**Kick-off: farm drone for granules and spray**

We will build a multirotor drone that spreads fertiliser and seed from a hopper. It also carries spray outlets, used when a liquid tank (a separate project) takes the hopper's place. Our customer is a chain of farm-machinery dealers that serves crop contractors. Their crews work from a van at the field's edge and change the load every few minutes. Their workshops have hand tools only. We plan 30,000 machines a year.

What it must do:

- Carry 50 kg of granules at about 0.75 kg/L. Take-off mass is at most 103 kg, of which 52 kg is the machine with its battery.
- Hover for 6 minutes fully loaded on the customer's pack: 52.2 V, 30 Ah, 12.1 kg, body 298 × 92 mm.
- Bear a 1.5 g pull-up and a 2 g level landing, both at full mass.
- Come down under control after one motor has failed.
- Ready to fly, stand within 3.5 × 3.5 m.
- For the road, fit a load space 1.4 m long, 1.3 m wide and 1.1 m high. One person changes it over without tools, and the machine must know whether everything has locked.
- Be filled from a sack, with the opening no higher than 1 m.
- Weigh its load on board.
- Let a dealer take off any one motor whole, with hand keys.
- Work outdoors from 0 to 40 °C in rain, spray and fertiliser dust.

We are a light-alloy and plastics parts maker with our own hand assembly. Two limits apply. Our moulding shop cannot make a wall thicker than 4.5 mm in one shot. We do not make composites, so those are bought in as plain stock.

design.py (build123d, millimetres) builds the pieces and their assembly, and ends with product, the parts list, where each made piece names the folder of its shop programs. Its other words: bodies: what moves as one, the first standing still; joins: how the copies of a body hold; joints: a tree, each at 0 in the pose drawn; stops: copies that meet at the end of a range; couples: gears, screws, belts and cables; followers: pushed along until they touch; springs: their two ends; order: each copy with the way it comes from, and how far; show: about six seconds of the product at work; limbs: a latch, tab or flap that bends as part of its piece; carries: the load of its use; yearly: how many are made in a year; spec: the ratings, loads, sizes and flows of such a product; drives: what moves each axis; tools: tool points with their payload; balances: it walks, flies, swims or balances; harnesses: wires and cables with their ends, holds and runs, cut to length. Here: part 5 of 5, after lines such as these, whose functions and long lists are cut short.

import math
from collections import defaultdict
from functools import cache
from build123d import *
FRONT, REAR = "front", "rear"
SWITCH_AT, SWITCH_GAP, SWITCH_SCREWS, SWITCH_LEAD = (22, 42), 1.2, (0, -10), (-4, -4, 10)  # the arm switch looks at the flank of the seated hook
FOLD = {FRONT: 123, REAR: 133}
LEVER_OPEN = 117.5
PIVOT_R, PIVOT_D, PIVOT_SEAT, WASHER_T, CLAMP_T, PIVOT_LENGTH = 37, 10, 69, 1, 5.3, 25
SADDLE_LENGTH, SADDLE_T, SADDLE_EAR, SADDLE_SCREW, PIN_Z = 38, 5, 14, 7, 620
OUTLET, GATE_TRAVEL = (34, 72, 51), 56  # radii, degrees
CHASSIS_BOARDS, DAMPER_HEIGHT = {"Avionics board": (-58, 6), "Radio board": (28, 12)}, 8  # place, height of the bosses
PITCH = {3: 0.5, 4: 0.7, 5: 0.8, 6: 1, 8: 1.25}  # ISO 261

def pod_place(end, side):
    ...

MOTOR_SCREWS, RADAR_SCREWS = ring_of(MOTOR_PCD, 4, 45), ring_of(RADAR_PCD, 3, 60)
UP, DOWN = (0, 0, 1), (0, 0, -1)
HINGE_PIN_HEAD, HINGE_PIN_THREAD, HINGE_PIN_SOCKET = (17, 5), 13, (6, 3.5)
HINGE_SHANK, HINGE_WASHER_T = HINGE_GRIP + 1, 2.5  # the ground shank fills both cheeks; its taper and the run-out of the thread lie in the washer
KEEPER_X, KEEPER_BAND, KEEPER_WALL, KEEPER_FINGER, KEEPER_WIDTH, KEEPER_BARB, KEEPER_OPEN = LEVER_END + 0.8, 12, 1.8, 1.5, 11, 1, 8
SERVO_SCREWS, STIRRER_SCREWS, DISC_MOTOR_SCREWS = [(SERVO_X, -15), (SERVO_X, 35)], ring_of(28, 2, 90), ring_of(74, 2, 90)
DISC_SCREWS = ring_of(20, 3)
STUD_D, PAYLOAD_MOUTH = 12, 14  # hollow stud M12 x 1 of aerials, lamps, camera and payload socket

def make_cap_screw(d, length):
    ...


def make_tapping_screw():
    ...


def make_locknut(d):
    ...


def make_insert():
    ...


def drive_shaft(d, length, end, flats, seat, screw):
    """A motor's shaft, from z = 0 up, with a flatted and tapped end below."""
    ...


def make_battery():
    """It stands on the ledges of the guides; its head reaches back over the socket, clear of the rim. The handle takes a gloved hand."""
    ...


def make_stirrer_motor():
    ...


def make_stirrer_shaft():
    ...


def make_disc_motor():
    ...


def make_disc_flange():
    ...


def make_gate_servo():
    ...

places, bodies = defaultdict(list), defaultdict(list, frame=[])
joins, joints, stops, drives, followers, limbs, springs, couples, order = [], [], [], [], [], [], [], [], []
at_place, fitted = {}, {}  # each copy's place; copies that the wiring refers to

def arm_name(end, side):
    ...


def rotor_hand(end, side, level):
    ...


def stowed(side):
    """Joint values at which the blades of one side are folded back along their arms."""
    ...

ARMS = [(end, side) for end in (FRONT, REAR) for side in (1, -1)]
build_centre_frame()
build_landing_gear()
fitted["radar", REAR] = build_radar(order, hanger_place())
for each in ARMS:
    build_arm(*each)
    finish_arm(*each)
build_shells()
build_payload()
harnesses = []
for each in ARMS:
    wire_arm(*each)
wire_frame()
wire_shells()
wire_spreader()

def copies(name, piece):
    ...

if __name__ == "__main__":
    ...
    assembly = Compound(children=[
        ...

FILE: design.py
        *copies("Battery", make_battery()),  # Battery
        *copies("Stirrer gear motor", make_stirrer_motor()),  # Stirrer gear motor
        *copies("Stirrer shaft", make_stirrer_shaft()),  # Stirrer shaft
        *copies("Gate servo", make_gate_servo()),  # Gate servo
        *copies("Gate servo shaft", drive_shaft(8, 13.2, 11.6, 6, 2.8, 4)),  # Gate servo shaft
        *copies("Disc motor", make_disc_motor()),  # Disc motor
        *copies("Disc motor shaft", make_disc_flange()),  # Disc motor shaft
        *copies("Insert M4", make_insert()),  # Insert M4
        *copies("Locknut M5", make_locknut(5)),  # Locknut M5
        *copies("Locknut M8", make_locknut(8)),  # Locknut M8
        *copies("Tapping screw", make_tapping_screw()),  # Tapping screw
        *copies("Screw M3x8, thread lock", make_cap_screw(3, 8)),  # Screw M3x8, thread lock
        *copies("Screw M4x8, nylon patch", make_cap_screw(4, 8)),  # Screw M4x8, nylon patch
        *copies("Screw M4x10, nylon patch", make_cap_screw(4, 10)),  # Screw M4x10, nylon patch
        *copies("Screw M4x12, nylon patch", make_cap_screw(4, 12)),  # Screw M4x12, nylon patch
        *copies("Screw M3x5, thread lock", make_cap_screw(3, 5)),  # Screw M3x5, thread lock
        *copies("Screw M3x12, thread lock", make_cap_screw(3, 12)),  # Screw M3x12, thread lock
        *copies("Screw M6x25, thread lock", make_cap_screw(6, 25)),  # Screw M6x25, thread lock
        *copies("Screw M5x12, thread lock", make_cap_screw(5, 12)),  # Screw M5x12, thread lock
        *copies("Screw M5x16, thread lock", make_cap_screw(5, 16)),  # Screw M5x16, thread lock
        *copies("Screw M5x25", make_cap_screw(5, 25)),  # Screw M5x25
        *copies("Screw M5x40", make_cap_screw(5, 40)),  # Screw M5x40
        *copies("Screw M5x65", make_cap_screw(5, 65)),  # Screw M5x65
        *copies("Screw M6x16, thread lock", make_cap_screw(6, 16)),  # Screw M6x16, thread lock
        *copies("Screw M6x20, thread lock", make_cap_screw(6, 20)),  # Screw M6x20, thread lock
        *copies("Screw M8x20, thread lock", make_cap_screw(8, 20)),  # Screw M8x20, thread lock
    ])


def made(name, material, finish, **more):
    return {name: {"folder": name.lower().replace(" ", "_"), "material": material, "finish": finish, **more}}


def unit(name, finish, material, grams, **more):
    return {"bought": name, "finish": finish, "material": material, "grams": grams, **more}


def thread(male, d, pitch, start, stop):
    return {"male": male, "d": d, "pitch": pitch, "from": start, "to": stop}


def running(turns, **more):
    """The rotors, so many turns on, each in its own sense."""
    return {f"{arm_name(*arm)} {level} rotor": 360 * turns * rotor_hand(*arm, level) for arm in ARMS for level in ("upper", "lower")} | {name.replace("_", " "): value for name, value in more.items()}


DIE_CAST, WROUGHT, NYLON = "aluminium A380", "aluminium 6061-T6", "PA6-GF30"
BLACK, GREY, PALE, WHITE, BLACK_PAINT, SATIN_BLACK = "#222326 plastic", "#8d939a plastic", "#d6d4d2 plastic", "#e6e6e2 plastic", "#1d1e21 paint", "#191a1c paint"
STAINLESS = {"material": "stainless steel 304", "finish": "stainless steel"}
STUD = [thread(True, STUD_D, 1, (0, 0, 0), (0, 0, -10))]
MOTOR = "frameless brushless outrunner motor, stator 100 x 33 mm, 48 rpm/V, 52 V 4 kW"
ATOMIZER = "centrifugal atomizer motor, brushless, 52 V 100 W, with PWM driver, speed encoder, anti-drip valve and sealed M8 socket (IP67, 60 V 4 A)"
GIMBAL = "pilot camera on a tilt gimbal motor with encoder, 5 V"
STIRRER_MOTOR = "planetary gear motor 36 mm, 12 V 10 W, 90:1, 60 rpm, with Hall encoder for 3 to 24 V, lip seal and suppression capacitor"
SERVO = "sealed low-profile servo, 7.4 V 6.5 W, 1.2 N m, 180 degrees, with a flatted steel hub"
DISC_MOTOR = "sealed flat brushless gear motor 64 mm, planetary 5:1, 52 V 250 W, with driver and encoder"

product = {
    "name": "Agricultural multirotor drone with spreader and spray lances",
    "yearly": 30000,
    "pieces": {
        **made("Front frame", DIE_CAST, BLACK_PAINT),
        **made("Rear frame", DIE_CAST, BLACK_PAINT),
        **made("Side beam", WROUGHT, SATIN_BLACK),
        **made("Front parking clip", NYLON, BLACK),
        **made("Rear parking clip", NYLON, BLACK),
        **made("Battery guide", NYLON, BLACK),
        **made("Left landing loop", WROUGHT, SATIN_BLACK),
        **made("Right landing loop", WROUGHT, SATIN_BLACK),
        **made("Leg socket", DIE_CAST, BLACK_PAINT),
        **made("Front brace", WROUGHT, SATIN_BLACK),
        **made("Rear brace", WROUGHT, SATIN_BLACK),
        **made("Brace clamp", WROUGHT, SATIN_BLACK),
        **made("Foot", "rubber EPDM", "black rubber"),
        **made("Radar hanger", DIE_CAST, BLACK_PAINT),
        **made("Hinge clevis", DIE_CAST, BLACK_PAINT),
        **made("Arm root", DIE_CAST, BLACK_PAINT),
        **made("Hinge pin", "bolt steel 23MnB4", "zinc steel", threads=[thread(True, 8, PITCH[8], (0, 0, -HINGE_SHANK), (0, 0, -HINGE_SHANK - HINGE_PIN_THREAD))]),
        **made("Latch lever", DIE_CAST, BLACK_PAINT),
        **made("Latch link", DIE_CAST, BLACK_PAINT),
        **made("Arm grommet", "rubber EPDM", "black rubber"),
        **made("Motor mount", WROUGHT, "aluminium"),
        **made("Controller carrier", "aluminium 6063-T6", SATIN_BLACK),
        **made("Controller housing", DIE_CAST, BLACK_PAINT),
        **made("Lamp lens", "PC", "clear"),
        **made("Pod shell", "ASA", BLACK),
        **made("Motor base", DIE_CAST, BLACK_PAINT),
        **made("Upper spindle", "alloy steel 42CrMo4", "nickel"),
        **made("Lower spindle", "alloy steel 42CrMo4", "nickel"),
        **made("Motor bell", DIE_CAST, BLACK_PAINT),
        **made("Cooling cover", NYLON, BLACK),
        **made("Blade clamp", DIE_CAST, BLACK_PAINT),
        **made("Hub cap", "PA6", BLACK),

        **made("Blade bush", "phosphor bronze", "bronze"),
        **made("Blade core CCW", NYLON, WHITE),
        **made("Blade core CW", NYLON, WHITE),
        **made("Propeller blade CCW", NYLON, WHITE),
        **made("Propeller blade CW", NYLON, WHITE),
        **made("Front lance body", NYLON, BLACK),
        **made("Front lance cover", NYLON, BLACK),
        **made("Rear lance body", NYLON, BLACK),
        **made("Rear lance cover", NYLON, BLACK),
        **made("Atomizer disc", "acetal (POM)", BLACK),
        **made("Nose shell", "ASA", GREY),
        **made("Front cover", "ASA", GREY),
        **made("Rear shell", "ASA", GREY),
        **made("Radome", "ASA", GREY),
        **made("Avionics chassis", DIE_CAST, "aluminium"),
        **made("Hopper", "HDPE", PALE),
        **made("Hopper lid", "PP", "#4a4340 plastic"),
        **made("Side cap", "PP", BLACK),
        **made("Spreader housing", NYLON, BLACK),
        **made("Locking ring", NYLON, BLACK),
        **made("Drive cover", NYLON, BLACK),
        **made("Gate", "stainless steel 304", "stainless steel"),
        **made("Gate pinion", "acetal (POM)", WHITE),
        **made("Stirrer", "stainless steel 304", "stainless steel"),
        **made("Spreader disc", "PA6", GREY),
        **made("Hopper saddle", WROUGHT, SATIN_BLACK),
        **made("Lever keeper", "PA6", BLACK),
        **made("Controller gasket", "rubber EPDM", "black rubber"),
        **made("Lead seal", "rubber EPDM", "black rubber"),
        **made("Nose bulkhead", DIE_CAST, "#8d939a paint"),
        **made("Tail bulkhead", "ASA", GREY),
        **made("Channel lid", "ASA", BLACK),
        **made("Controller board", "FR4", "green plastic"),
        **made("Distribution board", "FR4", "green plastic"),
        **made("Power board", "FR4", "green plastic"),
        **made("Avionics board", "FR4", "green plastic"),
        **made("Radio board", "FR4", "green plastic"),
        **made("Spray board", "FR4", "green plastic"),
        **made("Weighing board", "FR4", "green plastic"),
        **made("Spreader board", "FR4", "green plastic"),
        "Motor stator": unit(MOTOR, "copper", "copper", 800),
        "Motor magnet ring": unit(MOTOR, "#34363a paint", "mild steel S235", 400),
        "Motor bearing": {"bought": "BEARING 6903"},
        "Circlip": unit("circlip DIN 471 17 x 1", "stainless steel", "stainless spring steel 301", 0.8, flexible=True),
        "Blade washer": unit("PTFE friction washer 10 x 25 x 1", WHITE, "PTFE", 0.9),
        "Wave washer": unit("wave spring washer 10.5 x 24, three waves, strip 0.3, free height 1.7", "stainless steel", "stainless spring steel 301", 0.9),
        "Blade bolt": unit("shoulder screw ISO 7379 10 x 25, M8, thread lock", "stainless steel", "stainless steel 304", 30, threads=[thread(True, 8, PITCH[8], (0, 0, -PIVOT_LENGTH), (0, 0, -PIVOT_LENGTH - 13))]),
        "Countersunk screw M5x16, thread lock": {"bought": "ISO10642 M5x16", **STAINLESS},
        "Hinge bush": unit("flanged bronze bush 10 x 13 x 16", "bronze", "phosphor bronze", 11),
        "Catch pin": unit("hardened dowel pin ISO 8734 8 x 80", "stainless steel", "stainless steel 420", 31),
        "Latch pin": unit("hardened dowel pin ISO 8734 5 x 40", "stainless steel", "stainless steel 420", 6),
        "Stop screw, thread lock": {"bought": "ISO4026 M6x8"},
        "Latch spring": unit("double torsion spring, wire 0.8 mm, 9 mm across, 6.25 turns a side, wound 45 degrees past its seat", "stainless steel", "stainless spring steel 301", 2, flexible=True),
        "Arm switch": unit("inductive proximity sensor, block 8 mm, IP68, 12 V, 3 mm on all metals", BLACK, "PBT-GF30", 6, threads=[thread(False, 3, PITCH[3], (0, y, 0), (0, y, 7)) for y in SWITCH_SCREWS]),
        "Thermal pad": unit("thermal pad 3.5 mm, 6 W/mK", "#7f9fc0 plastic", "silicone", 22),
        "Lance clip": unit("open band clip with a hook and a pinch ear, 30 x 10", "stainless steel", "stainless steel 304", 6, flexible=True),
        "Washer M4": {"bought": "ISO7089 M4", **STAINLESS},
        "Atomizer motor": unit(ATOMIZER, BLACK, "PBT-GF30", 188),
        "Atomizer shaft": unit(ATOMIZER, "stainless steel", "stainless steel 316", 12, threads=[thread(False, 4, PITCH[4], (0, 0, -1.8), (0, 0, 9))]),
        "Radar": unit("phased-array radar sensor 24 GHz, 12 V 5 W, CAN", "#45484d paint", DIE_CAST, 260, threads=[thread(False, 4, PITCH[4], (x, y, 0), (x, y, 8)) for x, y in RADAR_SCREWS]),
        "Upper stereo camera": unit("stereo depth camera module with its own vision processor, obstacle ranges by UART, base line 104 mm, 5 V", BLACK, "PC", 45),
        "Lower stereo camera": unit("stereo depth camera module with its own vision processor, ground ranges by UART, base line 196 mm, 5 V", BLACK, "PC", 55),
        "Camera yoke": unit(GIMBAL, BLACK, "PC", 60, threads=STUD),
        "Camera head": unit(GIMBAL, BLACK, "PC", 40),
        "Lamp": unit("twin LED spotlight 12 V 3 W", "#3a3c40 paint", DIE_CAST, 30, threads=STUD),
        "GNSS antenna": unit("RTK GNSS antenna with receiver and compass, 12 V, CAN", GREY, "ASA", 50, threads=STUD),
        "Radio aerial": unit("whip antenna 2.4 GHz", BLACK, "TPU", 12, threads=STUD),
        "Stud nut": unit("panel nut M12 x 1", BLACK, "PA6", 1, threads=[thread(False, STUD_D, 1, (0, 0, 0), (0, 0, 4))]),
        "Load cell": unit("bending beam load cell 50 kg", SATIN_BLACK, "aluminium 7075-T6", 90, threads=[thread(False, 5, PITCH[5], (x, 0, -6), (x, 0, 6)) for x in (SADDLE_SCREW, -SADDLE_SCREW)]),
        "Front load cell": unit("bending beam load cell 50 kg with load pad", SATIN_BLACK, "aluminium 7075-T6", 95),
        "Thumb screw": unit("knurled thumb screw DIN 653 M6 x 20, thread lock", "stainless steel", "stainless steel 304", 20, threads=[thread(True, 6, PITCH[6], (0, 0, 0), (0, 0, -20))]),
        "Arm tube": unit("roll-wrapped carbon fibre tube 50 x 47, glass outer ply, cut to length and cross-drilled", SATIN_BLACK, "carbon fibre composite", 270),
        "Hinge washer": unit("washer for clevis pins ISO 8738 10 x 18 x 2.5", "stainless steel", "stainless steel 304", 3.5),
        "Damper": unit("rubber vibration damper 8 x 8, M3 male and female, 30 Shore A", "black rubber", "silicone", 1.2,
                       threads=[thread(True, 3, PITCH[3], (0, 0, 0), (0, 0, -5)), thread(False, 3, PITCH[3], (0, 0, DAMPER_HEIGHT), (0, 0, DAMPER_HEIGHT - 4))]),
        "Inlet membrane": unit("self-adhesive hydrophobic polyester vent mesh 66 x 30", BLACK, "PET", 0.5),
        "Outlet membrane": unit("self-adhesive hydrophobic polyester vent mesh 98 x 30", BLACK, "PET", 0.7),
        "Tube end bush": unit("flanged edge bush 44.5 x 47 x 5", BLACK, "PA6", 2.5),
        "Lead bush": unit("plain bush 8 x 10 x 20", BLACK, "PA6", 0.6),
        "Feed bush": unit("plain bush 24 x 26 x 4", BLACK, "PA6", 0.4),
        "Servo grommet": unit("sealing grommet 3.2 x 10, for a wall of 3 mm", "black rubber", "rubber EPDM", 0.6),
        "Hose coupling": unit("twin self-sealing hose coupling, 8 mm", BLACK, "acetal (POM)", 18),
        "Tie mount": unit("adhesive cable tie mount 18 x 12", BLACK, "PA6", 0.5),
        "Payload socket": unit("panel socket M12 power, 4 poles, 63 V 12 A, with leads", "nickel", "brass", 22, threads=STUD),
        "Strain relief": unit("snap-in strain relief bush for cable of 5.4 mm", "black rubber", "TPU", 2, flexible=True),
        "Frame grommet": unit("open grommet 11 x 14, for a wall of 3 mm", "black rubber", "rubber EPDM", 0.7),
        "Loom bush": unit("plain bush 23 x 25 x 16", BLACK, "PA6", 1.3),
        "Hose bush": unit("plain bush 22 x 24 x 6", BLACK, "PA6", 0.6),
        "Battery socket": unit("blade connector 60 V 300 A, 12 contacts, with leads", "#55524a plastic", "PBT-GF30 V0", 130),
        "Battery": unit("lithium battery pack 14S 52.2 V 30 Ah with BMS protection, fuse, thermistor, switch and latch", "#6f716c plastic", "PC-ABS V0", 12100),
        "Stirrer gear motor": unit(STIRRER_MOTOR, "zinc steel", "mild steel S235", 180, threads=[thread(False, 3, PITCH[3], (x, y, 0), (x, y, -8)) for x, y in STIRRER_SCREWS]),
        "Stirrer shaft": unit(STIRRER_MOTOR, "stainless steel", "stainless steel 304", 20, threads=[thread(True, 8, PITCH[8], (0, 0, 0), (0, 0, 13))]),
        "Gate servo": unit(SERVO, BLACK, "PA6-GF30", 48),
        "Gate servo shaft": unit(SERVO, "stainless steel", "stainless steel 304", 6, threads=[thread(False, 4, PITCH[4], (0, 0, -2.8), (0, 0, 9))]),
        "Disc motor": unit(DISC_MOTOR, SATIN_BLACK, WROUGHT, 280),
        "Disc motor shaft": unit(DISC_MOTOR, "stainless steel", "stainless steel 304", 54, threads=[thread(False, 4, PITCH[4], (x, y, 0), (x, y, 8)) for x, y in DISC_SCREWS]),
        "Insert M4": {"bought": "INSERT M4x6"},
        "Locknut M5": {"bought": "ISO7040 M5", **STAINLESS},
        "Locknut M8": {"bought": "ISO7040 M8", **STAINLESS},
        "Tapping screw": {"bought": "TAPPING 2.9x9.5", **STAINLESS},
        **{name: {"bought": "ISO4762 " + name.split()[1].rstrip(","), **STAINLESS} for name in places if name.startswith("Screw")},  # ordered with a locking patch where so named
    },
    "bodies": bodies, "joins": joins, "joints": sorted(joints, key=lambda joint: joint["on"] != "frame"), "stops": stops, "followers": followers, "limbs": limbs, "springs": springs, "couples": couples,
    "drives": drives, "order": order, "harnesses": harnesses,
    "tools": [{"on": "Hopper-1", "at": [40, 0, 540], "payload_kg": 50}],
    "carries": [{"on": ["Hopper-1"], "newtons": 490}],
    "balances": True,
    "show": [{"move": running(1), "seconds": 1},
             {"move": running(4, camera_tilt=90, gate=GATE_TRAVEL, stirrer=360, spreader_disc=-1080), "seconds": 1.5, "steady": True},
             {"move": running(7, camera_tilt=0, gate=0, stirrer=720, spreader_disc=-2160) | {f"{arm_name(*arm)} atomizer": -1800 for arm in ARMS}, "seconds": 1.5, "steady": True},
             {"move": {name: running(7).get(name, 0) + value for side in (1, -1) for name, value in stowed(side).items()} | {f"{arm_name(*arm)} keeper": KEEPER_OPEN for arm in ARMS}, "seconds": 0.7},
             {"move": {f"{arm_name(*arm)} latch": LEVER_OPEN for arm in ARMS}, "seconds": 0.5},
             *({"move": {f"{arm_name(end, side)} arm": FOLD[end] for side in (1, -1)}, "seconds": 1} for end in (FRONT, REAR))],
    "spec": {"grams": 52000, "size": [None, None, 875], "volts": 52.2, "watts": 14000, "run_hours": 0.1, "use": "outdoor", "celsius": [0, 40], "rpm": 2200,
             "loads": [{"on": fitted["mount", end, 1], "newtons": 380, "way": UP, "at": pod_place(end, 1).position} for end in (FRONT, REAR)]},  # a quarter of 103 kg at 1.5 g
}
